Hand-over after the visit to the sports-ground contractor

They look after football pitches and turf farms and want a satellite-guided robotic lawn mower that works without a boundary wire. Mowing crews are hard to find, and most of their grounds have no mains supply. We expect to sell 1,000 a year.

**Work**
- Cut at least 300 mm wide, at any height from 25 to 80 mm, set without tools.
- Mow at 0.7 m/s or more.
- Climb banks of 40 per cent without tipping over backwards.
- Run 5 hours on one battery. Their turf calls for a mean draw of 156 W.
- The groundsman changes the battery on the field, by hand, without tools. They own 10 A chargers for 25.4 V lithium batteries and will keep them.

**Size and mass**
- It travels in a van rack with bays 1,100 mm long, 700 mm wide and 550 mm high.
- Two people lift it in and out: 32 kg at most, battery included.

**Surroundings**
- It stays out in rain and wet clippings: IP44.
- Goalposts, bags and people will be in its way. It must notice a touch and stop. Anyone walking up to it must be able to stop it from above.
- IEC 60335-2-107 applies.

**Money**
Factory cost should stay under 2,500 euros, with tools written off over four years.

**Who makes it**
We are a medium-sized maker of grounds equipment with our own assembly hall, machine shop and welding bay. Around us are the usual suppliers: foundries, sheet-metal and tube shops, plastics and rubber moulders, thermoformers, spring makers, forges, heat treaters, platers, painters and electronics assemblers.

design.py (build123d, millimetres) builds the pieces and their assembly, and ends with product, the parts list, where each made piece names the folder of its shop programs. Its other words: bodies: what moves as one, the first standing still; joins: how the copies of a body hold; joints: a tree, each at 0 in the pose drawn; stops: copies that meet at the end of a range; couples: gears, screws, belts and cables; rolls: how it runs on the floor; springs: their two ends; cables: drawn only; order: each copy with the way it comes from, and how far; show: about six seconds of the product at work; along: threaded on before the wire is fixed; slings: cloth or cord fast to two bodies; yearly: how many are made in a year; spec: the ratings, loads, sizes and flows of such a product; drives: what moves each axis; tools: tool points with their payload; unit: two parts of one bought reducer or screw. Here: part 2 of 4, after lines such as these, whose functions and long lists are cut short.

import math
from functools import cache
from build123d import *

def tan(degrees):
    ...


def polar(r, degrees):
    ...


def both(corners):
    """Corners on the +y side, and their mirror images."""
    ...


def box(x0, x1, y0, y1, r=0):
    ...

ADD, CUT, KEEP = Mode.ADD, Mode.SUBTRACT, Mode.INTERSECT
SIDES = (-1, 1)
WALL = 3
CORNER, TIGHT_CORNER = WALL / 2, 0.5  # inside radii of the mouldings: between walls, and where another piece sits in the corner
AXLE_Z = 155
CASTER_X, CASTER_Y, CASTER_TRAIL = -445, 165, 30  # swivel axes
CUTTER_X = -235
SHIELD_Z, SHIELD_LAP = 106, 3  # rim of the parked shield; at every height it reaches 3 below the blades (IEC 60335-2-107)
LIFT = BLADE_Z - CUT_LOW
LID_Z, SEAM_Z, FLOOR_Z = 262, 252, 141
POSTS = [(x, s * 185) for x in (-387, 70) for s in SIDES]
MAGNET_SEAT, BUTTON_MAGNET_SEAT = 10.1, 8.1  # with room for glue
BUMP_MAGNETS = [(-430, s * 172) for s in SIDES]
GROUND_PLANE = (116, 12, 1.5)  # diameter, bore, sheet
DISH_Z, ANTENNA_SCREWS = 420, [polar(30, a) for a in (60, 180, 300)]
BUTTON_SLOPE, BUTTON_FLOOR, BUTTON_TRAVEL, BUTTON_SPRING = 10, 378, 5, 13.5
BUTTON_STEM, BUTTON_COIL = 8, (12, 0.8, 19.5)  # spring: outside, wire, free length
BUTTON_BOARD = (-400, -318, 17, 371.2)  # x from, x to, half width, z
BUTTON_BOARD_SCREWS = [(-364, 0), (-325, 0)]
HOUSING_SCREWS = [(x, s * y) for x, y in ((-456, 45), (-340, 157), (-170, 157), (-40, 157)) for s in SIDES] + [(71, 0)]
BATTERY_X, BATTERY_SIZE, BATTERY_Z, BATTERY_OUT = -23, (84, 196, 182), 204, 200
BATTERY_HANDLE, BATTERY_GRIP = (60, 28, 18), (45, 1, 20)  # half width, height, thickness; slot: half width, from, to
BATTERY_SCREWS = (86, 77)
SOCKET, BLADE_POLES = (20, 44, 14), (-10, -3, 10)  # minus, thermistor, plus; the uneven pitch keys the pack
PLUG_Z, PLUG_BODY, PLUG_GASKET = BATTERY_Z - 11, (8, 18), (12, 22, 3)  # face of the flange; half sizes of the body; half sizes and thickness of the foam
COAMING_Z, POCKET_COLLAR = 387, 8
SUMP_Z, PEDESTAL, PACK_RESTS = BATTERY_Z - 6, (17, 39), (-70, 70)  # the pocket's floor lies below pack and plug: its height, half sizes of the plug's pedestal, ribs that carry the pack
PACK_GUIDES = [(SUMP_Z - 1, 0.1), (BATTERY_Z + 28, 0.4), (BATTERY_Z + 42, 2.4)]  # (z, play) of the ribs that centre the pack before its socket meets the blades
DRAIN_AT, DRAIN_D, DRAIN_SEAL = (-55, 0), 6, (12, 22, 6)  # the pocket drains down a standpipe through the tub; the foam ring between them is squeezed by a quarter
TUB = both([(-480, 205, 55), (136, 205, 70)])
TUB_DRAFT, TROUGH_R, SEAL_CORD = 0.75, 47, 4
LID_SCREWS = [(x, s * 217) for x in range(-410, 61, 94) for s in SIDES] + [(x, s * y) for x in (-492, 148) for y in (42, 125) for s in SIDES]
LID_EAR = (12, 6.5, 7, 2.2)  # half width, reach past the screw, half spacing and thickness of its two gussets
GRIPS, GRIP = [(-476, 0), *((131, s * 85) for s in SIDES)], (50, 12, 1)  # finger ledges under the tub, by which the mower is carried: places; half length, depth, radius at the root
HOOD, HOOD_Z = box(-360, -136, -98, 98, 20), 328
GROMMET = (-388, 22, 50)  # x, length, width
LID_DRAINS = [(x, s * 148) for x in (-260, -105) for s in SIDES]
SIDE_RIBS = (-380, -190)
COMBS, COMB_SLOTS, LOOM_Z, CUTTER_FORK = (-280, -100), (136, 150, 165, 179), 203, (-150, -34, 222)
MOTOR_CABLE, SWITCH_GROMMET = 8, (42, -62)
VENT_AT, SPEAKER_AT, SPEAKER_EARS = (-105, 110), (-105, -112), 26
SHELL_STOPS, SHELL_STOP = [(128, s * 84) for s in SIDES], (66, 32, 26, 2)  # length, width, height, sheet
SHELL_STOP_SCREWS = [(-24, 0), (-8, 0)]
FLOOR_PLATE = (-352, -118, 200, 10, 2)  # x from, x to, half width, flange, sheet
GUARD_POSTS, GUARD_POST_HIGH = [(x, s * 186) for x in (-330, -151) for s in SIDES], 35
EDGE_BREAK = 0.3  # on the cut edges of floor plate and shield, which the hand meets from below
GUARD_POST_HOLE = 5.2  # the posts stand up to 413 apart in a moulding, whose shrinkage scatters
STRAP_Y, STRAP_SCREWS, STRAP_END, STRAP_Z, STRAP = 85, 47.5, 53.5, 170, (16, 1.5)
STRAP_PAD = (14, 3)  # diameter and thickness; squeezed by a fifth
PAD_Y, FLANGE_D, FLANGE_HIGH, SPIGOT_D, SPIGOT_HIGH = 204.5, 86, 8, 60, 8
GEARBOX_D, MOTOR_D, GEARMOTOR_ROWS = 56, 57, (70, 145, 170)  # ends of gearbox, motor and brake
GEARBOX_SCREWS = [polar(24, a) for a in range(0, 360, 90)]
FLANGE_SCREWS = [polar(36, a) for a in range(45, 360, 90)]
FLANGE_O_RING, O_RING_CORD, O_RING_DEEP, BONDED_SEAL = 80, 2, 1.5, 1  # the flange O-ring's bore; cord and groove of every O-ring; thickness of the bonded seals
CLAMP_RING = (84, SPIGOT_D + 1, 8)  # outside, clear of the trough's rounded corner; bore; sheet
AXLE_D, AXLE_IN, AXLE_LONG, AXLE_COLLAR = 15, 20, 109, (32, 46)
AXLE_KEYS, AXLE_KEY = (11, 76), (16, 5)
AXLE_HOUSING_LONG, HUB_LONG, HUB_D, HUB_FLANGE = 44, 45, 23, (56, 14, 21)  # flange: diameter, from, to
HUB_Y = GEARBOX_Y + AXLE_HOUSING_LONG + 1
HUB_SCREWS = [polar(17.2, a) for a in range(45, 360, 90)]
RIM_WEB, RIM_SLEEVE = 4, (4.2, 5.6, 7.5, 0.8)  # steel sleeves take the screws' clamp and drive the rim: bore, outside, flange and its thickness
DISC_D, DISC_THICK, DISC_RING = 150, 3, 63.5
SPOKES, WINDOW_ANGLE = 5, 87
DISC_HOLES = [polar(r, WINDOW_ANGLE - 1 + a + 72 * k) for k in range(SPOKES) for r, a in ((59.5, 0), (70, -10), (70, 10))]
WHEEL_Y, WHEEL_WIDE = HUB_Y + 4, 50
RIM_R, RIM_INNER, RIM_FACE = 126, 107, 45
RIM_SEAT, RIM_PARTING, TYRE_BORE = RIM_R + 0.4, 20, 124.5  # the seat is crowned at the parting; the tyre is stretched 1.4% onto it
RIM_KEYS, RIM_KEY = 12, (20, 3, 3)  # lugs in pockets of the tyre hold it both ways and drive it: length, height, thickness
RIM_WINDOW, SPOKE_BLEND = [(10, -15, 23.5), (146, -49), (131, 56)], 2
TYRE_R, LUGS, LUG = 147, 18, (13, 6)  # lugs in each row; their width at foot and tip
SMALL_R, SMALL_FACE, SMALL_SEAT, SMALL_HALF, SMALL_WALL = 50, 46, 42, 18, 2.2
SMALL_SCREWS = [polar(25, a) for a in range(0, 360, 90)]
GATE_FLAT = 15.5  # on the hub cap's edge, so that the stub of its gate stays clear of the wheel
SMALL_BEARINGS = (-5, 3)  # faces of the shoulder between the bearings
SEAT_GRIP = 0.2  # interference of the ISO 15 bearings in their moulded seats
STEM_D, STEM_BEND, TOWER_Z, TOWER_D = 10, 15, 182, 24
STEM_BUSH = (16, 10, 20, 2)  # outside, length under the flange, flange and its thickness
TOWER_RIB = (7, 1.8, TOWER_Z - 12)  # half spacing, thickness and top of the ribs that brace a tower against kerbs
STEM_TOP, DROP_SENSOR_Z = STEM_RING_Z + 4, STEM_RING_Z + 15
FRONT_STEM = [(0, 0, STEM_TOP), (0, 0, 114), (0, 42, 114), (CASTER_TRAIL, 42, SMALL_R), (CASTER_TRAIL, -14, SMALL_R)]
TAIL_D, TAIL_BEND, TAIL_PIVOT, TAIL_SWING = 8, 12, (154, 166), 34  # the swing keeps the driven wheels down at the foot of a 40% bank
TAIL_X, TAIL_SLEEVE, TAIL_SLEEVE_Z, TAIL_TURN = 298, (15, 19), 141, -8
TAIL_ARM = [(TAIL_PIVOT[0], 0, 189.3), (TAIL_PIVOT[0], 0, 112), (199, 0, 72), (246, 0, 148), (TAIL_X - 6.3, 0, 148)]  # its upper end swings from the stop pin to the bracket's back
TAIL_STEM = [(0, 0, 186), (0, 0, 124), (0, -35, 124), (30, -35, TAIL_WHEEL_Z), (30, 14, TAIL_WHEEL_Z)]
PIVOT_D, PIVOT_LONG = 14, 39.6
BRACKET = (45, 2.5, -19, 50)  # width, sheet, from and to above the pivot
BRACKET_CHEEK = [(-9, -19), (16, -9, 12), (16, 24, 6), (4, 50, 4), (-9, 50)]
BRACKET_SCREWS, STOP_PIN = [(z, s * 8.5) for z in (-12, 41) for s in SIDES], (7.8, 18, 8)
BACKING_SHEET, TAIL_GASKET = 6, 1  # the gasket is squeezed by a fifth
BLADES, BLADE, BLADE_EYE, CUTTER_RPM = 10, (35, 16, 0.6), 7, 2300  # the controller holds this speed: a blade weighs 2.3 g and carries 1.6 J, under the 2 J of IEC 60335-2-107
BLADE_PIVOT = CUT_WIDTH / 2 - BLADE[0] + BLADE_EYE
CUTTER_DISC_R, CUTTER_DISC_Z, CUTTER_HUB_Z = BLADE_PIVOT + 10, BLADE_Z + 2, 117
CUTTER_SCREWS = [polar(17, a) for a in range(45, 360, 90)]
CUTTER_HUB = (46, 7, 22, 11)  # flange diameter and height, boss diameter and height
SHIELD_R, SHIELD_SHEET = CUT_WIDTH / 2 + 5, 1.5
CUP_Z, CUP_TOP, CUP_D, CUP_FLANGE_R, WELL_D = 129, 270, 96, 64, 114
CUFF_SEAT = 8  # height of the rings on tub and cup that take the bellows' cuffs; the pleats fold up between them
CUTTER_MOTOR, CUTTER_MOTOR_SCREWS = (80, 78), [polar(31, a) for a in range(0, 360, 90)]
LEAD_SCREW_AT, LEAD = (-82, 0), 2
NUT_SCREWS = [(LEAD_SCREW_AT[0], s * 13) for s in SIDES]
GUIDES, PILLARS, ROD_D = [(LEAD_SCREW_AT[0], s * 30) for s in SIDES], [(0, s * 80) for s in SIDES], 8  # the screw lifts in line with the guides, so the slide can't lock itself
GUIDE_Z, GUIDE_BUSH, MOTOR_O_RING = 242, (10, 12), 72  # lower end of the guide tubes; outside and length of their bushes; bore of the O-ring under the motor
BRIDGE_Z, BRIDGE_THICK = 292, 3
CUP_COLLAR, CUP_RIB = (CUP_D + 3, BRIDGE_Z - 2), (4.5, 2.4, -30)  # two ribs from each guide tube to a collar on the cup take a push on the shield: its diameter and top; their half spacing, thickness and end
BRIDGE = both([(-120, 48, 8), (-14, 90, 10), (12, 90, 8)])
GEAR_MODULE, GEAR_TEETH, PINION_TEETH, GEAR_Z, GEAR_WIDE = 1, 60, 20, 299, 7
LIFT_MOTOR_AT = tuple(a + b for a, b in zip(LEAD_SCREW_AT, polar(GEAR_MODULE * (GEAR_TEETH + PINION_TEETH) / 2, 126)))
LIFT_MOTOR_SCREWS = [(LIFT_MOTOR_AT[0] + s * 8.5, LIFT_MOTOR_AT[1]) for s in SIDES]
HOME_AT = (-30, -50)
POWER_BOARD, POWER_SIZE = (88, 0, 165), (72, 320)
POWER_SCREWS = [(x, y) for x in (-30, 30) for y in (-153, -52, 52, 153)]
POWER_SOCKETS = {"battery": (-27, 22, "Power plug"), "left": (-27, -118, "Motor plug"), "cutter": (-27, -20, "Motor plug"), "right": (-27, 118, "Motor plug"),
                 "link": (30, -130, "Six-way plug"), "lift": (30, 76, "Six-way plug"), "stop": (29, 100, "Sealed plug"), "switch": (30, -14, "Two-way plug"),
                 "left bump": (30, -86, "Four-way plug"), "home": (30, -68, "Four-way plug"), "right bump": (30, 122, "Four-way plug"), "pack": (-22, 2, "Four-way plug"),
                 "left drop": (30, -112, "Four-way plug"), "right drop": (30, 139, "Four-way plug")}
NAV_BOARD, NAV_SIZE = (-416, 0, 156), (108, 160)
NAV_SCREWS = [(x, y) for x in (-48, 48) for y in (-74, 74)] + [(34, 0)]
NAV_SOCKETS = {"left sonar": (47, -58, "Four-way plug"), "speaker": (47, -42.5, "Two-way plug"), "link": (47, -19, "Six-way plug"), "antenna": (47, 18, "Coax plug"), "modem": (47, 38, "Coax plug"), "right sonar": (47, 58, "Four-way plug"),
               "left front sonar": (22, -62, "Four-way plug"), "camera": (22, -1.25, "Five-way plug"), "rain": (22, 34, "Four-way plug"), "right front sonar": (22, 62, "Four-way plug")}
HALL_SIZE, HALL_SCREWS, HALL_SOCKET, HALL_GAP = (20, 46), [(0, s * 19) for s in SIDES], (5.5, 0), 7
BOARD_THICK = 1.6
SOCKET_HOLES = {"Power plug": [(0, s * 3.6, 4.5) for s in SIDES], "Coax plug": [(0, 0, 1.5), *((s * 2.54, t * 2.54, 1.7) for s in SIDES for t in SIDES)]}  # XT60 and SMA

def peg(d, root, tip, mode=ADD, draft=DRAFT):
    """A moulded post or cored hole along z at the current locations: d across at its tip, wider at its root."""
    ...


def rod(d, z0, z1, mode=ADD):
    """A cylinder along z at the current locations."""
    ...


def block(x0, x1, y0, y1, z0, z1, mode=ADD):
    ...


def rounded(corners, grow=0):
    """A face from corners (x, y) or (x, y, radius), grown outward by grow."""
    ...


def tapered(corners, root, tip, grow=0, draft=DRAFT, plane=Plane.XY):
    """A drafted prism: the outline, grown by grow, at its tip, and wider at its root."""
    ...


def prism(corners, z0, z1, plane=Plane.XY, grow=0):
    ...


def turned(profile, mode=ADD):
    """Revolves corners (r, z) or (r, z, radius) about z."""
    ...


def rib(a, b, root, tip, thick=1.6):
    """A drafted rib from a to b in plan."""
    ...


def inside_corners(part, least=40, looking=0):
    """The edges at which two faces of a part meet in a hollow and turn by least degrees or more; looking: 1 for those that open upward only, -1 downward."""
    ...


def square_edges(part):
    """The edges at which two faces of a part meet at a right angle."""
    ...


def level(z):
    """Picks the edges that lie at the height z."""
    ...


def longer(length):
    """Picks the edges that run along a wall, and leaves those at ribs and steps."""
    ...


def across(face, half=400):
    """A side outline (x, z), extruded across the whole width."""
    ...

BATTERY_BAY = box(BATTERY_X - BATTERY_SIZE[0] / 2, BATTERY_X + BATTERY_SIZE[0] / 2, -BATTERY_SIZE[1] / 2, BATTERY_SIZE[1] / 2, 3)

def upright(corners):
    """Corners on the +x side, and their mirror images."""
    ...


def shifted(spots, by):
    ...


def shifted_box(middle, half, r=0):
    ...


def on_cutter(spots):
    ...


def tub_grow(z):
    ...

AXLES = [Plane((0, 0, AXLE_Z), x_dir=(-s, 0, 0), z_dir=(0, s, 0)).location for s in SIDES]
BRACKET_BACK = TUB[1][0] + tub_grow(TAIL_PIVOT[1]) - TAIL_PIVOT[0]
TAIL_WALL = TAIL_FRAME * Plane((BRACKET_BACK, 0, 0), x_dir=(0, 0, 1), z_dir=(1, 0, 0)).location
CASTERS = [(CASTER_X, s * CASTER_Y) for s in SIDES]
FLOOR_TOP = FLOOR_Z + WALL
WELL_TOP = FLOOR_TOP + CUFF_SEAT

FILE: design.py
ROD_SOCKETS = [(PILLARS, 180, 0.05), (GUIDES, GUIDE_Z - LIFT, 0.5)]  # places, top, play; the guide rods are set to the cup before their screws are tightened
STRAP_SPOTS = [(s * STRAP_SCREWS, t * STRAP_Y) for t in SIDES for s in SIDES]
DROP_SCREWS = [spot for at in CASTERS for spot in shifted(HALL_SCREWS, at)]
DRAIN_TOP = SUMP_Z - WALL - 0.75 * DRAIN_SEAL[2]


def tub_form(wall=0):
    low = AXLE_Z - TROUGH_R - 2
    with BuildPart() as side:
        block(-500, 200, -250, 250, FLOOR_Z + wall, SEAM_Z + wall)
        with Locations(AXLES[0]):
            Cylinder(TROUGH_R - wall, 500, rotation=(0, 0, 90))
        fillet(inside_corners(side.part), CORNER)
    with BuildPart() as form:
        add(tapered(TUB, SEAM_Z + wall, low, tub_grow(low) - wall, TUB_DRAFT))
        add(side.part, mode=KEEP)
    return form.part


def tub_pins(side):
    """What the slide on that side forms: the holes for the axle housing."""
    with BuildPart() as pins:
        with Locations(AXLES[side]):
            peg(SPIGOT_D + 0.5, PAD_Y + 4, PAD_Y - 5, draft=0.6)
            with Locations(*FLANGE_SCREWS):
                peg(5.5, PAD_Y + 4, PAD_Y - 5, draft=0.6)
    return pins.part


def pilots(spots, root, tip, d, deep):
    """Bosses for thread-forming screws of diameter d, with their pilot holes."""
    with Locations(*spots):
        peg(2.1 * d, root, tip, draft=0.6)
        peg(0.77 * d, tip, tip + math.copysign(deep, root - tip), CUT, 0.5)


def finned(spots, r, root, tip):
    """Four fins round each boss."""
    return [rib((x - u, y - v), (x + u, y + v), root, tip) for x, y in spots for u, v in ((r, 0), (0, r))]


def tower_ribs(root):
    """Two ribs run past each caster's tower from the front wall to the side rib, and a third through it to the side wall."""
    apart, thick, top = TOWER_RIB
    lengthwise = [((TUB[0][0], y + s * apart), (SIDE_RIBS[0], y + s * apart)) for _, y in CASTERS for s in SIDES]
    crosswise = [((CASTER_X, s * (CASTER_Y - HALL_SCREWS[1][1])), (CASTER_X, s * TUB[0][1])) for s in SIDES]
    room = tub_form(1)
    return [rib(a, b, root, top, thick) & room for a, b in lengthwise + crosswise]


def comb(a, b, slots, z, d):
    """A tall rib with slots in which cables of up to d lie at the height z."""
    return rib(a, b, FLOOR_TOP - 1, z + 9, 1.8).cut(*(tapered(box(x - d / 2, x + d / 2, y - d / 2, y + d / 2), z + 10, z - d / 2 - 0.1, 0.1) for x, y in slots))


@cache
def moulded_tub():
    floor, rim = FLOOR_TOP - 1, SEAM_Z - 6
    with BuildPart() as tub:
        add(tub_form())
        add(tapered(TUB, SEAM_Z, rim, 6.3))
        fillet(inside_corners(tub.part), CORNER)
        with Locations(*LID_SCREWS):
            peg(8.6, SEAM_Z, SEAM_Z - 16)
        for low, thick in ((SEAM_Z - 3, 7), (SEAM_Z - 14, 2)):  # webs from the screw bosses to the wall
            add([rib((x, y), (x, y * 0.94) if abs(y) > 200 else (x - math.copysign(13, x), y), SEAM_Z, low, thick) for x, y in LID_SCREWS])
        with Locations(*AXLES):  # flat pads under the axle housings
            rod(FLANGE_D + 3, PAD_Y - 3, PAD_Y)
        add([rib((x, y - GRIP[0]), (x, y + GRIP[0]), FLOOR_Z + 1, FLOOR_Z - GRIP[1], 2.4) for x, y in GRIPS])
        fillet(inside_corners(tub.part).filter_by(level(FLOOR_Z)), GRIP[2])
        add(tub_form(WALL), mode=CUT)
        with Locations(*CASTERS):
            peg(TOWER_D, floor, TOWER_Z, draft=0.6)
        with Locations((CUTTER_X, 0)):
            peg(WELL_D, floor, WELL_TOP)
        fillet(inside_corners(tub.part).filter_by(level(FLOOR_TOP)), CORNER)
        add(tapered(TUB, SEAM_Z + 1, SEAM_Z - 3, 4.1).cut(tapered(TUB, SEAM_Z - 4, SEAM_Z + 2, -1.1)), mode=CUT)  # groove of the seal cord
        fillet(inside_corners(tub.part).filter_by(level(SEAM_Z - 3)).sort_by(SortBy.LENGTH)[-16:], TIGHT_CORNER)
        add([comb((x, s * 128), (x, s * 202), [(x, s * y) for y in COMB_SLOTS], LOOM_Z, 4) for x in COMBS for s in SIDES])
        add([rib((x, s * 190), (x, s * 202), floor, 222, 1.5) for x in (*SIDE_RIBS, *COMBS) for s in SIDES])
        with BuildPart():  # saddles of the gearmotors
            add([rib((-47, s * STRAP_Y), (47, s * STRAP_Y), AXLE_Z - TROUGH_R, AXLE_Z - 10, 2.2) & tub_form(1) for s in SIDES])
            with Locations(AXLES[0]):
                Cylinder(MOTOR_D / 2, 300, rotation=(0, 0, 90), mode=CUT)
        fillet(inside_corners(tub.part).filter_by(longer(40)).filter_by_position(Axis.Z, 0, LOOM_Z), CORNER / 2)  # these ribs are as thick as the wall at their roots
        with BuildPart():  # ribs, towers and bosses
            add([rib((x, s * 140), (x, s * 202), floor, top, 1.8) for x, top in zip(SIDE_RIBS, (TOWER_RIB[2], 164)) for s in SIDES])
            x, y, z = CUTTER_FORK
            add([comb((x - 9, y), (x + 9, y), [(x, y)], z, MOTOR_CABLE), rib((x, y - 8), (x, y + 8), floor, z - 12)])
            add([rib((-405, s * 140), (-48, s * 140), floor, 160, 1.8) for s in SIDES])
            add(tower_ribs(floor) + [fin for spots, top, _ in ROD_SOCKETS for fin in finned(on_cutter(spots), 11, floor, top - 3)])
            with Locations(*DROP_SCREWS):
                peg(8.4, floor, DROP_SENSOR_Z - 11, draft=0.6)
            pilots(DROP_SCREWS, DROP_SENSOR_Z - 12, DROP_SENSOR_Z, 2.9, 10)
            with Locations(DRAIN_AT):
                peg(DRAIN_SEAL[1], floor, DRAIN_TOP, draft=0.6)
                peg(DRAIN_SEAL[0], DRAIN_TOP - 1, DRAIN_TOP + 3.5)
            with Locations((CUTTER_X, 0)):
                for spots, top, _ in ROD_SOCKETS:
                    with Locations(*spots):
                        peg(13, floor, top, draft=0.6)
                with Locations(LEAD_SCREW_AT):
                    peg(24, floor, FLOOR_Z + 13)
            with Locations(*GUARD_POSTS):
                peg(10, floor, FLOOR_Z + 13)
            pilots(STRAP_SPOTS, floor, STRAP_Z, 3.5, 14)
            pilots(shifted(POWER_SCREWS, POWER_BOARD), floor, POWER_BOARD[2], 2.9, 10)
            pilots(shifted(NAV_SCREWS, NAV_BOARD), floor, NAV_BOARD[2], 2.9, 11)
        with BuildPart(mode=CUT):
            with Locations(*LID_SCREWS):
                peg(3.3, SEAM_Z, SEAM_Z - 13.5, draft=0.5)
            with Locations(*CASTERS):
                for mouth in (FLOOR_Z, TOWER_Z):
                    peg(STEM_BUSH[0] - 1, mouth, (FLOOR_Z + TOWER_Z) / 2, draft=0.6)
            with Locations(DRAIN_AT):
                peg(DRAIN_SEAL[1] - 2 * WALL, FLOOR_Z - 1, DRAIN_TOP - WALL, draft=0.6)
                peg(DRAIN_D + 2, DRAIN_TOP - WALL - 1, DRAIN_TOP + 4)
            with Locations(*DROP_SCREWS):
                peg(4.6, FLOOR_Z - 1, DROP_SENSOR_Z - 13, draft=0.6)
            with Locations((CUTTER_X, 0)):
                peg(WELL_D - 6, FLOOR_Z - 1, WELL_TOP + 1)
                for spots, top, play in ROD_SOCKETS:
                    with Locations(*spots):
                        peg(ROD_D + play, top, FLOOR_TOP, draft=0.5)
                with Locations(*GUIDES, *PILLARS[1:]):
                    rod(4.5, FLOOR_Z - 1, FLOOR_TOP + 1)
                with Locations(LEAD_SCREW_AT):
                    rod(19 - SEAT_GRIP, FLOOR_Z + 7, FLOOR_Z + 14)
                    peg(16, FLOOR_Z + 8, FLOOR_TOP)
            with Locations(*GUARD_POSTS):
                rod(5, FLOOR_Z - 1, FLOOR_Z + 10)
            with Locations(*STRAP_SPOTS):  # the tall bosses are cored from below
                peg(3.6, FLOOR_Z - 1, STRAP_Z - 16)
            with Locations(*shifted(POWER_SCREWS, POWER_BOARD)):
                peg(3, FLOOR_Z - 1, POWER_BOARD[2] - 12)
            add([tub_pins(side) for side in (0, 1)])
    return tub.part


@cache
def make_tub():
    with BuildPart() as tub:
        add(moulded_tub())
        with Locations(TAIL_WALL), Locations(*BRACKET_SCREWS):
            rod(5.5, -WALL - 1, 1, CUT)
        with Locations(on_cutter(PILLARS)[0]):
            rod(4.5, FLOOR_Z - 1, FLOOR_TOP + 1, CUT)
        with Locations(*CASTERS):
            rod(STEM_BUSH[0], FLOOR_Z - 1, TOWER_Z + 1, CUT)
    return tub.part


def lid_form(wall=0):
    with BuildPart() as form:
        add(tapered(TUB, SEAM_Z - 5 - wall if wall else SEAM_Z, LID_Z - wall, -3.6 - min(wall, 2.4)))
        add(tapered(HOOD, LID_Z - 4, HOOD_Z - wall, -wall, 2))
        add(pocket(wall), mode=CUT)
    return form.part


def pocket(wall=0, top=LID_Z + 1):
    """The room for the pack, grown by wall; the plug stands on a pedestal, above any water."""
    return tapered(BATTERY_BAY, top, SUMP_Z - wall, 0.9 + wall).cut(tapered(shifted_box((BATTERY_X, 0), PEDESTAL, 5), SUMP_Z - wall - 1, BATTERY_Z - wall, -wall))


def pack_guides():
    """Six ribs on the pocket's walls, with ramps at their tops."""
    deep, wide = (v / 2 + 2.5 for v in BATTERY_SIZE[:2])
    low, high = PACK_GUIDES[0][0], PACK_GUIDES[-1][0]
    with BuildPart() as guides:
        add([rib((BATTERY_X - deep, y), (BATTERY_X + deep, y), low, high) for y in PACK_RESTS] + [rib((BATTERY_X, -wide), (BATTERY_X, wide), low, high)])
        loft([Plane.XY.offset(z) * rounded(BATTERY_BAY, play) for z, play in PACK_GUIDES], ruled=True, mode=CUT)
    return guides.part


def lid_ear(x, y):
    """A screw ear of the lid, with two gussets up its wall."""
    half, past, apart, thick = LID_EAR
    gusset = across(rounded([(-17, SEAM_Z + 1), (past - 1, SEAM_Z + 1), (past - 1, SEAM_Z + WALL + 1), (-12, LID_Z - 0.5), (-17, LID_Z - 0.5)]))
    with BuildPart() as ear:
        add(tapered(box(-17, past, -half, half, 4), SEAM_Z, SEAM_Z + WALL))
        add([gusset & rib((-17, s * apart), (past - 1.5, s * apart), SEAM_Z, LID_Z, thick) for s in SIDES])
    return ear.part.moved(Location((x, y), math.copysign(90, y) if abs(y) > TUB[0][1] else 180 * (x < 0)))


def hall_screws(at):
    return [(at[0] + u, at[1] + v) for u, v in HALL_SCREWS]


def grommet_outline():
    x, long, wide = GROMMET
    return box(x - long / 2, x + long / 2, -wide / 2, wide / 2, 6)


SPEAKER_SCREWS = [(SPEAKER_AT[0], SPEAKER_AT[1] + s * SPEAKER_EARS) for s in SIDES]
STOP_SCREWS = [spot for at in SHELL_STOPS for spot in shifted(SHELL_STOP_SCREWS, at)]
PLUG_SCREWS = [(BATTERY_X, s * 28) for s in SIDES]


@cache
def make_lid():
    under = LID_Z - WALL + 1
    with BuildPart() as lid:
        add(lid_form())
        add([tapered(TUB, SEAM_Z, SEAM_Z + WALL, 6.4), tapered(TUB, SEAM_Z + 1, SEAM_Z - 5, -3.7)])  # flange and locating lip
        fillet(inside_corners(lid.part).filter_by(level(SEAM_Z)), TIGHT_CORNER)
        fillet(inside_corners(lid.part).filter_by(level(SEAM_Z + WALL)), CORNER)
        add([lid_ear(x, y) for x, y in LID_SCREWS])
        add(lid_form(WALL), mode=CUT)
        add(pocket(WALL, SEAM_Z))
        add(tapered(BATTERY_BAY, LID_Z - 1, LID_Z + POCKET_COLLAR, 4.6))  # keeps rain on the lid out of the pocket
        add(pocket(0, LID_Z + POCKET_COLLAR + 1), mode=CUT)
        corners = inside_corners(lid.part)
        fillet([edge for z in (SUMP_Z, BATTERY_Z - WALL, LID_Z - WALL, LID_Z, HOOD_Z - WALL) for edge in corners.filter_by(level(z))], CORNER)
        add(pack_guides())
        add([rib((BATTERY_X - 30, y), (BATTERY_X + 30, y), SUMP_Z - 1, BATTERY_Z, 2) for y in PACK_RESTS])
        with Locations(DRAIN_AT):
            rod(DRAIN_D, SUMP_Z + 1, DRAIN_TOP, CUT)
        with BuildPart():  # ribs and bosses
            add([rib((-405, s * 130), (95, s * 130), under, under - 12, 1.8) for s in SIDES])
            add([rib((x, s * 104), (x, s * 199.6), under, under - 10, 1.8) for x in (-300, -200, -80, 30) for s in SIDES])
            add([rib((x, -130), (x, 130), under, under - 10, 1.8) for x in (-405, 95)])
            with Locations(*HOUSING_SCREWS, *STOP_SCREWS, *SPEAKER_SCREWS):
                peg(8.4, under, LID_Z - 14)
            with Locations(*POSTS):
                peg(13, under, LID_Z - 14)
            pilots([spot for at in BUMP_MAGNETS for spot in hall_screws(at)], under, LID_Z - WALL - HALL_GAP, 2.9, 8.4)
            pilots(PLUG_SCREWS, BATTERY_Z - 2, PLUG_Z, 3.5, 9.5)
        with BuildPart(mode=CUT):
            with Locations(*LID_SCREWS):
                rod(4.6, SEAM_Z - 1, SEAM_Z + WALL + 1)
            with Locations(*HOUSING_SCREWS, *STOP_SCREWS, *SPEAKER_SCREWS):
                peg(3.25, LID_Z, LID_Z - 12, draft=0.5)
            with Locations(*POSTS):
                rod(7, LID_Z - 11.5, LID_Z)
            with Locations(VENT_AT):
                rod(12, LID_Z - 4, LID_Z + 1)
            with Locations(SWITCH_GROMMET):
                rod(8, LID_Z - 4, LID_Z + 1)
            add(prism(grommet_outline(), LID_Z - 4, LID_Z + 1))
            add([prism(box(x - 5, x + 5, y - 12, y + 12, 4), LID_Z - 1, LID_Z + 1) for x, y in LID_DRAINS])  # they pass under the housing's foot
            add(prism(shifted_box((BATTERY_X, 0), PLUG_BODY), BATTERY_Z - 4, BATTERY_Z + 1, grow=0.2))
    return lid.part


GASKET_Z = BATTERY_Z - WALL - 2 / 3 * PLUG_GASKET[2]
GASKET_OUTLINE, GASKET_HOLE = shifted_box((0, 0), PLUG_GASKET, 2), shifted_box((0, 0), PLUG_BODY)


@cache
def make_plug_gasket():
    with BuildPart() as gasket:
        add(prism(GASKET_OUTLINE, 0, PLUG_GASKET[2]))
        add(prism(GASKET_HOLE, -1, 5), mode=CUT)
    return gasket.part


def battery_form(wall=0):
    """Half of the case: its x runs up the pack, its z out from the parting."""
    deep, wide, high = (v / 2 for v in BATTERY_SIZE)
    half, tall, thick = BATTERY_HANDLE
    with BuildPart() as form:
        add(tapered(box(-high, high, -wide, wide, 9), -wall, deep - wall, -0.75 - wall))
        fillet(faces().sort_by(Axis.Z)[-1].edges(), 4 - wall)
        add(tapered(box(high - 12, high + tall, -half, half, 10), -wall, thick / 2 - wall, -wall))
        add(tapered(box(high + BATTERY_GRIP[1], high + BATTERY_GRIP[2], -BATTERY_GRIP[0], BATTERY_GRIP[0], 5), thick, -wall - 1, wall), mode=CUT)
    return form.part


@cache
def make_battery_shell():
    deep, high = BATTERY_SIZE[0] / 2, BATTERY_SIZE[2] / 2
    wells, bosses = ([(t * BATTERY_SCREWS[1], s * BATTERY_SCREWS[0]) for t in SIDES] for s in SIDES)
    with BuildPart() as shell:
        add(battery_form())
        add(battery_form(2.5), mode=CUT)
        fillet(inside_corners(shell.part).filter_by(longer(40)), 1)  # the handle carries the pack
        add([rib((-66, y), (66, y), deep - 2, 37.5) for y in (-57, 0, 57)])  # they grip the cell block
        add([rib((x, y - 8), (x, y + 8), deep - 2, 20) for x in (-68.6, 68.6) for y in (-57, 57)])
        add([rib((x, s * 92.8), (x, s * 96), deep - 2, 12) for x in (-38, 38) for s in SIDES])
        with Locations(*wells):
            peg(11.6, deep - 2, 0, draft=0.6)
            peg(7.4, deep + 1, WALL, CUT, 0.6)
            rod(3.9, -1, WALL + 1, CUT)
        pilots(bosses, deep - 2, 0, 3.5, 14)
        with Locations(*bosses):
            peg(4.2, deep + 1, 16, CUT, 0.6)
        add(tapered(box(-high - 1, -high + 4, -SOCKET[1] / 2, SOCKET[1] / 2), -1, SOCKET[0] / 2, 0.05), mode=CUT)
    return shell.part


def channel(wide, high, sheet, long):
    """A bent U along x that stands on z = 0."""
    outer = prism([(-wide / 2, high), (-wide / 2, 0, 2 * sheet), (wide / 2, 0, 2 * sheet), (wide / 2, high)], *long, Plane.YZ)
    return outer.cut(prism([(sheet - wide / 2, high + 1), (sheet - wide / 2, sheet, sheet), (wide / 2 - sheet, sheet, sheet), (wide / 2 - sheet, high + 1)], long[0] - 1, long[1] + 1, Plane.YZ))


FLOOR_HOLES = [*((spot, 4.5) for spot in GUIDES + PILLARS), *((spot, GUARD_POST_HOLE) for spot in shifted(GUARD_POSTS, (-CUTTER_X, 0)))]


@cache
def make_floor_plate():
    x0, x1, half, flange, sheet = FLOOR_PLATE
    with BuildPart() as plate:
        add(channel(2 * half, flange, sheet, (x0 - CUTTER_X, x1 - CUTTER_X)))
        rod(WELL_D - 4, -1, 5, CUT)
        chamfer(square_edges(plate.part).filter_by(longer(sheet)), EDGE_BREAK)
        for spot, d in FLOOR_HOLES:
            with Locations(spot):
                rod(d, -1, 5, CUT)
    return plate.part


@cache
def make_shell_stop():
    long, wide, high, sheet = SHELL_STOP
    with BuildPart() as stop:
        add(channel(wide, high, sheet, (-long / 2, long / 2)))
        with Locations(*SHELL_STOP_SCREWS):
            rod(4.6, -1, 5, CUT)
    return stop.part


STRAP_HIGH, STRAP_HALF = AXLE_Z + MOTOR_D / 2 + 0.8 * STRAP_PAD[1] - STRAP_Z, MOTOR_D / 2 + 1


@cache
def make_motor_strap():
    (wide, sheet), end = STRAP, STRAP_END
    under = [(-end, 0), (-STRAP_HALF, 0, 2 * sheet), (-STRAP_HALF, STRAP_HIGH, sheet)]
    over = [(-STRAP_HALF - sheet, STRAP_HIGH + sheet, 2 * sheet), (-STRAP_HALF - sheet, sheet, sheet), (-end, sheet)]
    with BuildPart() as strap:
        add(prism([*upright(under), *upright(over[::-1])[::-1]], -wide / 2, wide / 2, Plane.XZ))
        with Locations((-STRAP_SCREWS, 0), (STRAP_SCREWS, 0)):
            rod(4, -1, 3, CUT)
    return strap.part


@cache
def make_ground_plane():
    d, bore, sheet = GROUND_PLANE
    with BuildPart() as plane:
        rod(d, 0, sheet)
        rod(bore, -1, 3, CUT)
        with Locations(*ANTENNA_SCREWS):
            rod(3.4, -1, 3, CUT)
    return plane.part


def bare_board(size, screws, sockets={}):
    with BuildPart() as board:
        add(prism(box(-size[0] / 2, size[0] / 2, -size[1] / 2, size[1] / 2, 3), 0, BOARD_THICK))
        with Locations(*screws):
            rod(3.2, -1, 3, CUT)
        for x, y, kind in sockets.values():
            for u, v, d in SOCKET_HOLES.get(kind, []):
                with Locations((x + u, y + v)):
                    rod(d, -1, 3, CUT)
    return board.part


BUTTON_BOARD_X = (BUTTON_BOARD[0] + BUTTON_BOARD[1]) / 2
BUTTON_SIZE, BUTTON_HOLES = (BUTTON_BOARD[1] - BUTTON_BOARD[0], 2 * BUTTON_BOARD[2]), shifted(BUTTON_BOARD_SCREWS, (-BUTTON_BOARD_X, 0))


def make_power_board():
    return bare_board(POWER_SIZE, POWER_SCREWS, POWER_SOCKETS)


def make_navigation_board():
    return bare_board(NAV_SIZE, NAV_SCREWS, NAV_SOCKETS)


def make_button_board():
    return bare_board(BUTTON_SIZE, BUTTON_HOLES)


def make_hall_board():
    return bare_board(HALL_SIZE, HALL_SCREWS)


@cache
def make_button_spring():
    with BuildPart() as spring:
        rod(BUTTON_COIL[0], 0, BUTTON_SPRING)
        rod(BUTTON_COIL[0] - 2 * BUTTON_COIL[1], 0, BUTTON_SPRING, CUT)
    return spring.part


# Turned pieces as (r, z) from one end of the axis; bearing seats fit ISO 15 bearings, keyways DIN 6885 keys
AXLE_PROFILE = [(7, 0), (7.485, 0.5), (7.485, AXLE_COLLAR[0] - 9.5), (7.505, AXLE_COLLAR[0] - 9), (7.505, AXLE_COLLAR[0]), (9.5, AXLE_COLLAR[0]),
                (9.5, AXLE_COLLAR[1]), (7.505, AXLE_COLLAR[1]), (7.505, AXLE_COLLAR[1] + 9), (7.485, AXLE_COLLAR[1] + 9.5), (7.485, AXLE_LONG - 0.5), (7, AXLE_LONG)]
FLANGE_REBATE = [(FLANGE_O_RING / 2, SPIGOT_HIGH), (FLANGE_O_RING / 2, SPIGOT_HIGH + O_RING_DEEP), (FLANGE_D / 2, SPIGOT_HIGH + O_RING_DEEP)]  # its O-ring runs outside all screw holes

HOUSING_OUT = [(SPIGOT_D / 2 - 1, 0), (SPIGOT_D / 2, 1), (SPIGOT_D / 2, SPIGOT_HIGH), *FLANGE_REBATE, (FLANGE_D / 2, SPIGOT_HIGH + FLANGE_HIGH - 1),
               (FLANGE_D / 2 - 1, SPIGOT_HIGH + FLANGE_HIGH), (19, SPIGOT_HIGH + FLANGE_HIGH), (19, AXLE_HOUSING_LONG - 1), (18, AXLE_HOUSING_LONG)]
HOUSING_IN = [(16.5, 0), (15.99, 0.5), (15.99, AXLE_HOUSING_LONG - 9), (14, AXLE_HOUSING_LONG - 9), (14, AXLE_HOUSING_LONG)]
HUB_OUT = [(12.5, 0), (13, 0.5), (13, HUB_FLANGE[1]), (HUB_FLANGE[0] / 2, HUB_FLANGE[1]), (HUB_FLANGE[0] / 2, HUB_FLANGE[2]), (HUB_D / 2, HUB_FLANGE[2]), (HUB_D / 2, HUB_LONG - 0.5), (HUB_D / 2 - 0.5, HUB_LONG)]
SLEEVE_OUT = [(9.5, 0), (10, 0.5), (10, 9.5), (9.5, 10)]
CUTTER_HUB_OUT = [(9.5, -3), (9.95, -2.5), (9.95, 0), (CUTTER_HUB[0] / 2, 0), (CUTTER_HUB[0] / 2, CUTTER_HUB[1]), (CUTTER_HUB[2] / 2, CUTTER_HUB[1]), (CUTTER_HUB[2] / 2, CUTTER_HUB[3] - 0.5), (CUTTER_HUB[2] / 2 - 0.5, CUTTER_HUB[3])]
ROD_LONG = BRIDGE_Z - FLOOR_TOP - BONDED_SEAL
ROD_OUT = [(ROD_D / 2 - 0.5, 0), (ROD_D / 2 - 0.02, 0.5), (ROD_D / 2 - 0.02, ROD_LONG - 0.5), (ROD_D / 2 - 0.5, ROD_LONG)]
COLLAR_OUT = [(9.5, 0), (10, 0.5), (10, 9), (6.8, 9), (6.8, 10)]
PIVOT_OUT = [(PIVOT_D / 2 - 0.5, 0), (PIVOT_D / 2, 0.5), (PIVOT_D / 2, PIVOT_LONG - 0.5), (PIVOT_D / 2 - 0.5, PIVOT_LONG)]
TAIL_SLEEVE_OUT = [(TAIL_SLEEVE[0] / 2 - 0.5, 0), (TAIL_SLEEVE[0] / 2, 0.5), (TAIL_SLEEVE[0] / 2, TAIL_SLEEVE[1] - 0.5), (TAIL_SLEEVE[0] / 2 - 0.5, TAIL_SLEEVE[1])]


def bar(outside, bore=0):
    """Revolves an outside profile round a plain bore with chamfered mouths."""
    (_, low), (_, high), r = outside[0], outside[-1], bore / 2
    turned([*outside, *([(r + 0.4, high), (r, high - 0.4), (r, low + 0.4), (r + 0.4, low)] if bore else [(0, high), (0, low)])])


TAP_DRILL = {3: 2.5, 4: 3.3, 5: 4.2, 6: 5, 8: 6.8}


def tapped(d, z, deep):
    """A blind thread from the end face at z, drilled 4 deeper; deep is negative downward."""
    way, r = math.copysign(1, deep), TAP_DRILL[d] / 2
    turned([(0, z), (d / 2, z), (d / 2, z + deep), (r, z + deep), (r, z + deep + way * 4), (0, z + deep + way * (4 + 0.6 * r))], CUT)


def key_shape(long, wide, high):
    """A DIN 6885 A key along z, standing on x = 0."""
    with BuildPart() as key:
        with BuildSketch(Plane.YZ):
            SlotOverall(long, wide, rotation=90)
        extrude(amount=high)
    return key.part


@cache
def make_axle():
    with BuildPart() as axle:
        bar(AXLE_PROFILE)
        tapped(8, AXLE_LONG, -16)
        with Locations(*((AXLE_D / 2 - 3, 0, z) for z in AXLE_KEYS)):
            add(key_shape(*AXLE_KEY, 5), mode=CUT)
    return axle.part


@cache
def make_axle_housing():
    with BuildPart() as housing:
        turned([*HOUSING_OUT, *reversed(HOUSING_IN)])
        with Locations(*GEARBOX_SCREWS):
            rod(5.5, -1, SPIGOT_HIGH + FLANGE_HIGH + 1, CUT)
        with Locations(*FLANGE_SCREWS):
            rod(5.5, SPIGOT_HIGH - 1, SPIGOT_HIGH + FLANGE_HIGH + 1, CUT)
    return housing.part


@cache
def make_clamp_ring():
    outside, bore, sheet = CLAMP_RING
    with BuildPart() as ring:
        rod(outside, 0, sheet)
        rod(bore, 0, sheet, CUT)
        with Locations(*FLANGE_SCREWS):
            rod(5, 0, sheet, CUT)
    return ring.part


@cache
def make_seal_sleeve():
    with BuildPart() as sleeve:
        bar(SLEEVE_OUT, AXLE_D + 0.05)
    return sleeve.part


@cache
def make_wheel_hub():
    with BuildPart() as hub:
        bar(HUB_OUT, AXLE_D)
        block(0, AXLE_D / 2 + 2.3, -AXLE_KEY[1] / 2, AXLE_KEY[1] / 2, -1, HUB_LONG + 1, CUT)
        with Locations(*HUB_SCREWS):
            rod(4, HUB_FLANGE[1] - 1, HUB_FLANGE[2] + 1, CUT)
    return hub.part


@cache
def make_wheel_disc():
    with BuildPart() as disc:
        rod(DISC_D, 0, DISC_THICK)
        rod(HUB_D + 0.4, -1, 5, CUT)
        with Locations(*DISC_HOLES, *HUB_SCREWS):
            rod(4.5, -1, 5, CUT)
        turned(box(DISC_RING - 0.15, DISC_RING + 0.15, DISC_THICK - 0.3, 5), CUT)
    return disc.part


RIM_HUB = HUB_Y + HUB_FLANGE[2] + DISC_THICK - WHEEL_Y


def rim_windows(grow, low):
    with BuildPart() as window:
        add(tapered(RIM_WINDOW, WHEEL_WIDE + 2, low, grow - 0.4))
        if not grow:
            with BuildPart(mode=Mode.PRIVATE) as spokes:
                block(0, 170, -80, 80, low, RIM_FACE)
                add(window.part, mode=CUT)
                fillet(faces().sort_by(Axis.Z)[-1].inner_wires()[0].edges(), SPOKE_BLEND)
            add(prism(RIM_WINDOW, RIM_FACE - 2 * SPOKE_BLEND, WHEEL_WIDE + 2, grow=2 * SPOKE_BLEND).cut(spokes.part))
        with Locations(Rot(0, 0, 180)):
            peg(2 * (RIM_INNER + grow - 0.4), WHEEL_WIDE + 2, low, KEEP)
    return [window.part.rotate(Axis.Z, WINDOW_ANGLE + 360 / SPOKES * k) for k in range(SPOKES)]


@cache
def rim_form(wall=0):
    """The rim as a full body, wall inside its face."""
    face = RIM_FACE - wall
    seat = [(RIM_R - 0.8 * wall, -wall), (RIM_R - wall, face + 2, WALL)] if wall else [(RIM_R, 0), (RIM_SEAT, RIM_PARTING), (RIM_R, face + 1, 2.5)]
    crown = [(RIM_R - 7, face + 5, WALL), (RIM_INNER + 6, face + 5, WALL)] if wall else [(RIM_R - 5, face + 5, 7), (RIM_INNER + 5, face + 5, 7)]
    with BuildPart() as form:
        turned([(0, -wall), *seat, *crown, (RIM_INNER + 0.6 + wall / 3, face), (34, face), (31, face + 1), (0, face + 1)])
        add(rim_windows(0.85 * wall, RIM_FACE - 18 if wall else -1), mode=CUT)
        peg(42 + 1.6 * wall, WHEEL_WIDE, RIM_HUB + RIM_WEB * (1 - wall / WALL), CUT)
    return form.part


def rim_keys(grow=0):
    long, high, thick = RIM_KEY
    key = prism(box(TYRE_BORE - 1, RIM_SEAT + high, -long / 2, long / 2, 1.5), RIM_PARTING - grow, RIM_PARTING + thick + grow, grow=grow)
    return [key.rotate(Axis.Z, a) for a in range(0, 360, 360 // RIM_KEYS)]


@cache
def make_rim():
    with BuildPart() as rim:
        add(rim_form())
        add(rim_keys())
        fillet(inside_corners(rim.part, 60).filter_by(lambda edge: math.hypot((edge @ 0.5).X, (edge @ 0.5).Y) > RIM_R), TIGHT_CORNER)  # roots of the lugs
        add(rim_form(WALL), mode=CUT)
        peg(HUB_D + 3.4, RIM_HUB + 3, RIM_FACE - 4, draft=0.6)
        corners = inside_corners(rim.part, 60)
        fillet(corners.filter_by(level(RIM_FACE - WALL)) + corners.filter_by(level(RIM_FACE - WALL + 1)), WALL / 3)
        fillet(inside_corners(rim.part, 35, looking=-1).filter_by(longer(60)).filter_by_position(Axis.Z, RIM_FACE - WALL, RIM_FACE), WALL / 3)  # under the crown, at the windows
        spokes = [WINDOW_ANGLE + 34 + 360 / SPOKES * k for k in range(SPOKES)]
        add([rib(polar(23, a), polar(RIM_SEAT - 2, a), WHEEL_WIDE, RIM_FACE - 19, 1.6) & rim_form(WALL / 2) for a in spokes])
        add([rib(polar(12.5, a + 22.5), polar(22, a + 22.5), RIM_HUB + 3, RIM_FACE - 4.5, 1.3) for a in range(0, 360, 45)])
        peg(HUB_D + 0.1, WHEEL_WIDE, RIM_HUB, CUT, 0.5)
        with Locations(*HUB_SCREWS):
            rod(RIM_SLEEVE[1] - 0.05, RIM_HUB - 1, RIM_HUB + 5, CUT)
    return rim.part


@cache
def make_tyre():
    half, (foot, tip) = WHEEL_WIDE / 2, LUG
    with BuildPart() as tyre:
        turned([(TYRE_BORE - 0.2, 0), (TYRE_R, 0, 2), (TYRE_R, WHEEL_WIDE - 3, 2), (RIM_R + 0.6, WHEEL_WIDE - 3), (TYRE_BORE + 0.2, RIM_FACE - 4)])
        for row, (low, high) in enumerate(((2, half - 1.5), (half - 1.5, WHEEL_WIDE - 5))):
            lug = prism(both([(TYRE_R - 2, foot / 2 + 0.8), (AXLE_Z, tip / 2, 1)]), low, high)
            add([lug.rotate(Axis.Z, 90 + 180 / LUGS * (2 * k + row)) for k in range(LUGS)])
        add(rim_keys(0.1), mode=CUT)
    return tyre.part


def small_form(wall=0):
    """Half of a small wheel, with its face at the top."""
    top, seat = SMALL_HALF - wall, SMALL_SEAT - wall
    edge = [(seat - 0.3, top)] if wall else [(seat, top - 3.5), (SMALL_FACE, top - 3.5), (SMALL_FACE - 0.2, top, 2.8)]
    with BuildPart() as form:
        turned([(0, -wall), (seat - 0.3 + wall / 6, -wall), *edge, (0, top)])
    return form.part


@cache
def make_outer_wheel_half():
    with BuildPart() as half:
        add(small_form())
        add(small_form(SMALL_WALL), mode=CUT)
        with Locations(*SMALL_SCREWS):
            peg(13.6, SMALL_HALF - 1, 0)
            peg(9.8, SMALL_HALF + 1, 2.5, CUT)
            rod(3.9, -1, 3, CUT)
        turned([(13.7, 6), (15.3, 6), (15.5, SMALL_HALF - 1), (13.5, SMALL_HALF - 1)])  # centres it on the hub
        turned([(8.4, SMALL_HALF - 0.5), (9.2, SMALL_HALF - 0.5), (9.6, SMALL_HALF), (8, SMALL_HALF)], CUT)
    return half.part


@cache
def make_inner_wheel_half():
    near, far = (-z for z in SMALL_BEARINGS)
    with BuildPart() as half:
        add(small_form())
        add(small_form(SMALL_WALL), mode=CUT)
        peg(26.4, SMALL_HALF - 1, far - 7, draft=0.6)
        peg(36.4, SMALL_HALF - 1, SMALL_HALF - 5.2)
        add([rib(polar(12, a), polar(SMALL_SEAT - 1.2, a), SMALL_HALF - 1, 2, 1.2) for a in range(45, 360, 90)])
        pilots(SMALL_SCREWS, SMALL_HALF - 1, 0, 3.5, 14)
        with BuildPart(mode=CUT):
            peg(32.6, SMALL_HALF, SMALL_HALF - 3)
            peg(22.8, SMALL_HALF, near + 7)
            peg(22 - SEAT_GRIP, near + 7, near, draft=0.55)
            peg(19.4, far, near)
            peg(22 - SEAT_GRIP, far - 8, far, draft=0.55)
    return half.part


@cache
def make_hub_cap():
    with BuildPart() as cap:
        turned([(5.5, 0), (9.5, 0), (9.6, -2.8), (11, -2.8), (11.3, -2.4), (11.3, 0), (16, 0), (15.9, 3), (7.8, 3), (7.5, 7, 1), (5.35, 7)])
        block(GATE_FLAT, 17, -6, 6, 0, 3, CUT)
        barb = prism([(11, 0), (11, -2.7), (11.54, -1.9), (11.54, 0)], -0.5, 0.5, Plane.XZ)  # crush ribs
        add([barb.rotate(Axis.Z, a) for a in range(15, 360, 30)])
    return cap.part


@cache
def make_small_tyre():
    half = SMALL_HALF - 3.5
    with BuildPart() as tyre:
        turned([(SMALL_SEAT - 0.3, -half), (SMALL_R, -half, 3.5), (SMALL_R, half, 3.5), (SMALL_SEAT - 0.3, half), (SMALL_SEAT - 0.6, 0)])
    return tyre.part


def bent_rod(corners, d, radius):
    with BuildPart() as bent:
        with BuildLine() as path:
            FilletPolyline(*corners, radius=radius)
        with BuildSketch(Plane(corners[0], z_dir=Vector(corners[1]) - Vector(corners[0]))):
            Circle(d / 2)
        sweep(path=path.line)
    return bent.part


@cache
def make_front_stem():
    return bent_rod(FRONT_STEM, STEM_D, STEM_BEND)


@cache
def make_tail_stem():
    return bent_rod(TAIL_STEM, TAIL_D, TAIL_BEND)


@cache
def make_tail_arm():
    return bent_rod(TAIL_ARM, TAIL_D, TAIL_BEND)


@cache
def make_stem_collar():
    with BuildPart() as collar:
        bar(COLLAR_OUT, STEM_D + 0.1)
        with Locations(Plane((0, 0, 4.5), z_dir=(1, 0, 0))):
            rod(4, 0, 11, CUT)
    return collar.part


ARM_WAY = (Vector(TAIL_ARM[1]) - Vector(TAIL_ARM[0])).normalized()
PIVOT_FRAME = Plane((TAIL_PIVOT[0], PIVOT_LONG / 2, TAIL_PIVOT[1]), x_dir=ARM_WAY, z_dir=(0, -1, 0)).location


@cache
def make_pivot_pin():
    with BuildPart() as pin:
        bar(PIVOT_OUT)
        tapped(6, 0, 9)
        tapped(6, PIVOT_LONG, -9)
        with Locations(Plane((0, 0, PIVOT_LONG / 2), z_dir=(1, 0, 0))):
            rod(TAIL_D + 0.1, -10, 10, CUT)
    return pin.part


@cache
def make_tail_sleeve():
    with BuildPart() as sleeve:
        bar(TAIL_SLEEVE_OUT, TAIL_D + 2)
        with Locations(Plane((0, 0, TAIL_ARM[-1][2] - TAIL_SLEEVE_Z), z_dir=(-1, 0, 0))):
            rod(TAIL_D + 0.1, TAIL_X - TAIL_ARM[-1][0], 10, CUT)
    return sleeve.part


def cheek_holes():
    """Pivot and stop pin as (along the wall, out from the wall, diameter)."""
    return [(0, -BRACKET_BACK, 8), (STOP_PIN[1], STOP_PIN[0] - BRACKET_BACK, STOP_PIN[2])]


def cheek_outline():
    return [(z, x - BRACKET_BACK, *r) for x, z, *r in BRACKET_CHEEK]


@cache
def make_tail_bracket():
    wide, sheet, low, high = BRACKET
    with BuildPart() as bracket:
        add(channel(wide, 40, sheet, (low, high)))
        add(prism([(low, -1), *cheek_outline(), (high, -1)], -wide, wide, Plane.XZ), mode=KEEP)
        with Locations(*BRACKET_SCREWS):
            rod(5.5, -1, sheet + 1, CUT)
        for x, z, d in cheek_holes():
            with Locations(Plane((x, 0, z), z_dir=(0, 1, 0))):
                rod(d, -wide, wide, CUT)
    return bracket.part


BACKING = box(BRACKET[2] + 1, BRACKET[3], -20, 20, 3)


@cache
def make_backing_plate():
    with BuildPart() as plate:
        add(prism(BACKING, 0, BACKING_SHEET))
        with Locations(*BRACKET_SCREWS):
            rod(5, -1, BACKING_SHEET + 1, CUT)
    return plate.part


@cache
def make_tail_gasket():
    with BuildPart() as gasket:
        add(prism(BACKING, 0, TAIL_GASKET))
        with Locations(*BRACKET_SCREWS):
            rod(5.5, -1, 2, CUT)
    return gasket.part


def involute_gear(teeth, backlash=0.15):
    """A spur gear's section, with a tooth on +x."""
    pitch = GEAR_MODULE * teeth / 2
    base, root, tip = pitch * math.cos(math.radians(20)), pitch - 1.25 * GEAR_MODULE, pitch + GEAR_MODULE
    roll = lambda r: math.degrees(math.tan(a := math.acos(min(base / r, 1))) - a)
    half = lambda r: 90 / teeth - math.degrees(backlash / 2 / pitch) + roll(pitch) - roll(r)
    radii = (max(base, root + 0.05), pitch, tip)
    edges = []
    for k in range(teeth):
        mid = 360 / teeth * k
        up, down = ([polar(r, mid + s * half(r)) for r in radii] for s in SIDES)
        feet = [polar(root, mid + turn) for turn in (-half(radii[0]) - 0.2, half(radii[0]) + 0.2, 360 / teeth - half(radii[0]) - 0.2)]
        edges += [Edge.make_line(feet[0], up[0]), Edge.make_three_point_arc(*up), Edge.make_line(up[2], down[2]), Edge.make_three_point_arc(*down[::-1]), Edge.make_line(down[0], feet[1]), Edge.make_line(*feet[1:])]
    return Face(Wire(edges))


def d_shaft(d, flat, z0, z1):
    with BuildPart() as shaft:
        rod(d, z0, z1)
        block(flat, d, -d, d, z0, z1, CUT)
    return shaft.part


@cache
def make_lift_gear():
    root = GEAR_MODULE * GEAR_TEETH / 2 - 4
    with BuildPart() as gear:
        extrude(involute_gear(GEAR_TEETH), GEAR_WIDE)
        turned([(5.6, 2.5), (root, 2.5), (root + 0.2, GEAR_WIDE), (5.4, GEAR_WIDE)], CUT)
        add(d_shaft(6.1, 2.55, -1, GEAR_WIDE + 1), mode=CUT)
    return gear.part


@cache
def make_lift_pinion():
    with BuildPart() as gear:
        extrude(involute_gear(PINION_TEETH), GEAR_WIDE)
        turned([(4.2, 2.5), (6.6, 2.5), (6.8, GEAR_WIDE), (4, GEAR_WIDE)], CUT)
        add(d_shaft(3.91, 1.455, -1, GEAR_WIDE + 1), mode=CUT)
    return gear.part


@cache
def moulded_cup():
    low, high, tall = GUIDE_Z - CUP_Z, CUP_TOP - CUP_Z, BRIDGE_Z - CUP_Z
    with BuildPart() as cup:
        peg(CUP_D, high + 1, 0, draft=0.75)
        peg(2 * CUP_FLANGE_R, high, high + 4)
        x, y = GUIDES[1]
        add(tapered(both([(x - 9, y + 9, 8), (-28, CUP_FLANGE_R - 5), (-10, CUP_FLANGE_R - 5)]), high, high + 4))
        turned([(WELL_D / 2 - 2.4, high - CUFF_SEAT), (WELL_D / 2, high - CUFF_SEAT), (WELL_D / 2 + 0.15, high + 1), (WELL_D / 2 - 2.6, high + 1)])  # takes the bellows' cuff
        fillet(inside_corners(cup.part).filter_by(level(high)), CORNER)
        (apart, thick, end), top = CUP_RIB, CUP_COLLAR[1] - CUP_Z
        with BuildPart():  # the collar falls to the back, where the motor's cable passes
            peg(CUP_COLLAR[0], high + 3, top, draft=0.75)
            add(across(rounded([(-CUP_D, high), (CUP_D / 2, high), (0, top), (-CUP_D, top)])), mode=KEEP)
        add([rib((x + 3, s * y + t * apart), (end, s * y + t * apart), high + 3, top, thick) for s in SIDES for t in SIDES])
        add([rib((-CUP_D / 2, s * 6), (x + 9, s * 7), high + 3, high + 14, 2) for s in SIDES])
        with Locations(*GUIDES):
            peg(15, high + 3, tall)
            peg(15, high + 1, low)
            for mouth in (low - 1, tall + 1):
                peg(GUIDE_BUSH[0] - 1.4, mouth, high, CUT, 0.6)
        with Locations(HOME_AT):
            peg(13.6, high + 3, tall - 2)
            rod(MAGNET_SEAT, tall - 7, tall, CUT)
            peg(8, tall - 6, high + 4, CUT)
        peg(CUP_D - 6, tall, 4, CUT, 0.75)
        corners = inside_corners(cup.part)
        fillet(corners.filter_by(level(4)) + corners.filter_by(level(high)), CORNER)
        rod(30.2, -1, 5, CUT)
        turned(box(MOTOR_O_RING / 2 - 0.1, MOTOR_O_RING / 2 + 2.6, 4 - O_RING_DEEP, 5), CUT)
        with Locations(*CUTTER_MOTOR_SCREWS):
            rod(5.5, -1, 5, CUT)
        with Locations(LEAD_SCREW_AT):
            peg(14.8, high + 5, high - 1, CUT)
        with Locations(*NUT_SCREWS):
            rod(3.8, high - 1, high + 5, CUT)
    return cup.part


@cache
def make_cup():
    with BuildPart() as cup:
        add(moulded_cup())
        with Locations(*GUIDES):
            rod(GUIDE_BUSH[0], GUIDE_Z - CUP_Z - 1, BRIDGE_Z - CUP_Z + 1, CUT)
    return cup.part


SHIELD_HIGH = CUP_Z - SHIELD_Z


@cache
def make_shield():
    t = SHIELD_SHEET
    with BuildPart() as shield:
        turned([(18, 0), (SHIELD_R - 1, 0, 6 + t), (SHIELD_R, SHIELD_HIGH), (SHIELD_R - t, SHIELD_HIGH), (SHIELD_R - 1 - t + 0.06, t, 6), (18, t)])
        chamfer(shield.edges().filter_by(level(SHIELD_HIGH)).filter_by(GeomType.CIRCLE), EDGE_BREAK)
        with Locations(*CUTTER_MOTOR_SCREWS):
            rod(5.5, -1, 3, CUT)
    return shield.part


@cache
def make_cutter_hub():
    with BuildPart() as hub:
        bar(CUTTER_HUB_OUT, 10)
        block(0, 6.4, -1.5, 1.5, -4, CUTTER_HUB[3] + 1, CUT)
        with Locations(*CUTTER_SCREWS):
            rod(4, -1, CUTTER_HUB[1] + 1, CUT)
    return hub.part


BLADE_SPOTS = [polar(BLADE_PIVOT, 360 / BLADES * k) for k in range(BLADES)]
DISC_RISE = CUTTER_HUB_Z - CUTTER_DISC_Z - WALL


def cutter_face(up=0):
    """The underside of the dished disc, from the middle out."""
    return [(0, DISC_RISE + up), (30, DISC_RISE + up), (122, up), (CUTTER_DISC_R, up)]


@cache
def make_cutter_disc():
    r = CUTTER_DISC_R
    with BuildPart() as disc:
        turned([*cutter_face(), (r - 0.2, 7), (r - 2.6, 7), (r - 2.8, WALL), *cutter_face(WALL)[-2::-1]])
        fin = across(rounded([(31, DISC_RISE + 1), (122, 1), (BLADE_PIVOT, 1), (BLADE_PIVOT, 8), (31, DISC_RISE + 9)])) & rib((31, 0), (BLADE_PIVOT, 0), 0, 20, 1.6)
        add([fin.rotate(Axis.Z, 360 / BLADES * k) for k in range(BLADES)])
        with Locations(*BLADE_SPOTS):
            peg(11, 1, 10)
            peg(11, 1, -0.8)
            rod(5, -1, 11, CUT)
        rod(20, 0, 20, CUT)
        with Locations(*CUTTER_SCREWS):
            rod(4.5, 0, 20, CUT)
    return disc.part


BLADE_OUTLINE = box(-BLADE_EYE, BLADE[0] - BLADE_EYE, -BLADE[1] / 2, BLADE[1] / 2, 1)
BLADE_BEVEL = 20


@cache
def make_blade():
    long, wide, thick = BLADE
    with BuildPart() as blade:
        add(prism(BLADE_OUTLINE, 0, thick))
        add(prism(upright([(wide / 2, 0.1), (wide / 2 - 1 / tan(BLADE_BEVEL), 1.1)]) + [(-wide / 2, -1), (wide / 2, -1)], -long, long, Plane.YZ), mode=KEEP)
        rod(6.3, -1, 2, CUT)
    return blade.part


@cache
def make_guide_rod():
    with BuildPart() as guide:
        bar(ROD_OUT)
        tapped(4, 0, 10)
        tapped(4, ROD_LONG, -10)
    return guide.part


BRIDGE_HOLES = [*((spot, 4.5) for spot in GUIDES + PILLARS), *((spot, 3.4) for spot in LIFT_MOTOR_SCREWS), (LIFT_MOTOR_AT, 7.2)]


@cache
def make_lift_bridge():
    with BuildPart() as bridge:
        add(prism(BRIDGE, 0, BRIDGE_THICK))
        for spot, d in [*BRIDGE_HOLES, (LEAD_SCREW_AT, 8), *((spot, 3) for spot in hall_screws(HOME_AT))]:
            with Locations(spot):
                rod(d, -1, 5, CUT)
    return bridge.part


# Bought parts
HEADS = {"ISO7380": {4: (7.6, 2.2), 5: (9.5, 2.75), 6: (10.5, 3.3), 8: (14, 4.4)}, "ISO4762": {4: (7, 4), 5: (8.5, 5)}, "ISO7045": {3: (5.6, 2.4)},
         "TAPPING": {2.9: (5.5, 2.4), 3.5: (6.6, 2.9), 4.2: (8, 3.5)}}
BEARINGS = {"6002": (15, 20.4, 32, 9), "6900": (10, 13.8, 22, 6), "608": (8, 12.5, 22, 7), "626": (6, 10.2, 19, 6)}


def recess(across_flats, top, deep, cross=False):
    with BuildPart() as tool:
        with BuildSketch(Plane.XY.offset(top - deep)):
            if cross:
                Rectangle(across_flats, across_flats / 4)
                Rectangle(across_flats / 4, across_flats)
            else:
                RegularPolygon(across_flats / 2, 6, major_radius=False)
        extrude(amount=deep + 1)
    return tool.part


@cache
def make_screw(kind, d, long):
    head, high = HEADS[kind][d]
    tip = [(0.1 * d, -long), (d / 2, 0.8 * d - long)] if kind == "TAPPING" else [(0.4 * d, -long), (d / 2, 0.12 * d - long)]
    top = [(head / 2, high, 0.1 * d)] if kind == "ISO4762" else [(head / 2, high * (0.15 if kind == "ISO7380" else 0.5)), (0.36 * head, high, 0.6 * d)]
    with BuildPart() as screw:
        turned([(0, -long), *tip, (d / 2, 0), (head / 2, 0), *top, (0, high)])
        add(recess(0.65 * d, high, 0.55 * high, kind in ("TAPPING", "ISO7045")), mode=CUT)
    return screw.part


@cache
def make_ring(bore, outside, high, low=0):
    """A plain ring, or without a bore a disc: washer, insert, magnet, pin, bush or spacer."""
    with BuildPart() as ring:
        rod(outside, low, high)
        if bore:
            rod(bore, low, high, CUT)
    return ring.part


@cache
def bearing_ring(name, inner):
    bore, middle, outside, wide = BEARINGS[name]
    seat, back, edge = (bore / 2, middle / 2, 0.3) if inner else (outside / 2, middle / 2 + 0.3, -0.3)
    with BuildPart() as ring:
        face = [(back, 0)] if inner else [(back, 0.3), (seat - 1.5, 0.3), (seat - 1.5, 0)]  # the seals lie below the rings' faces
        half = [*face, (seat + edge, 0), (seat, 0.3)]
        turned([*half, *((r, wide - z) for r, z in reversed(half))])
    return ring.part


def make_bearing(name):
    """The inner and the outer ring."""
    return bearing_ring(name, True), bearing_ring(name, False)


@cache
def make_o_ring(bore, cord):
    with BuildPart() as ring:
        Torus((bore + cord) / 2, cord / 2)
    return ring.part


@cache
def make_flanged_bush(bore, long):
    with BuildPart() as bush:
        turned([(bore / 2 + 0.03, -long), (bore / 2 + 1, -long), (bore / 2 + 1, 0), (bore / 2 + 2.8, 0), (bore / 2 + 2.8, 1), (bore / 2 + 0.03, 1)])
    return bush.part


@cache
def make_retainer(d):
    r = d / 2
    with BuildPart() as clip:
        turned([(r, 0), (r + 1.6, 0), (r + 2.6, 0.7), (r + 2.6, 1.2), (r + 1.5, 0.5), (r + 0.5, 0.5), (r, 1.2)])
    return clip.part


@cache
def make_split_ring(bore, outside, high):
    """A grip ring or a slotted spring pin."""
    with BuildPart() as ring:
        add(make_ring(bore, outside, high))
        block(0, outside, -0.6, 0.6, -1, high + 1, CUT)
    return ring.part


@cache
def make_tower_cap():
    r, top = TOWER_D / 2 - 0.2, DROP_SENSOR_Z - TOWER_Z - 4
    with BuildPart() as cap:
        turned([(r, -10), (r + 1.5, -10), (r + 1.5, top + 1.5, 2.5), (0, top + 1.5), (0, top), (r, top, 1)])
    return cap.part
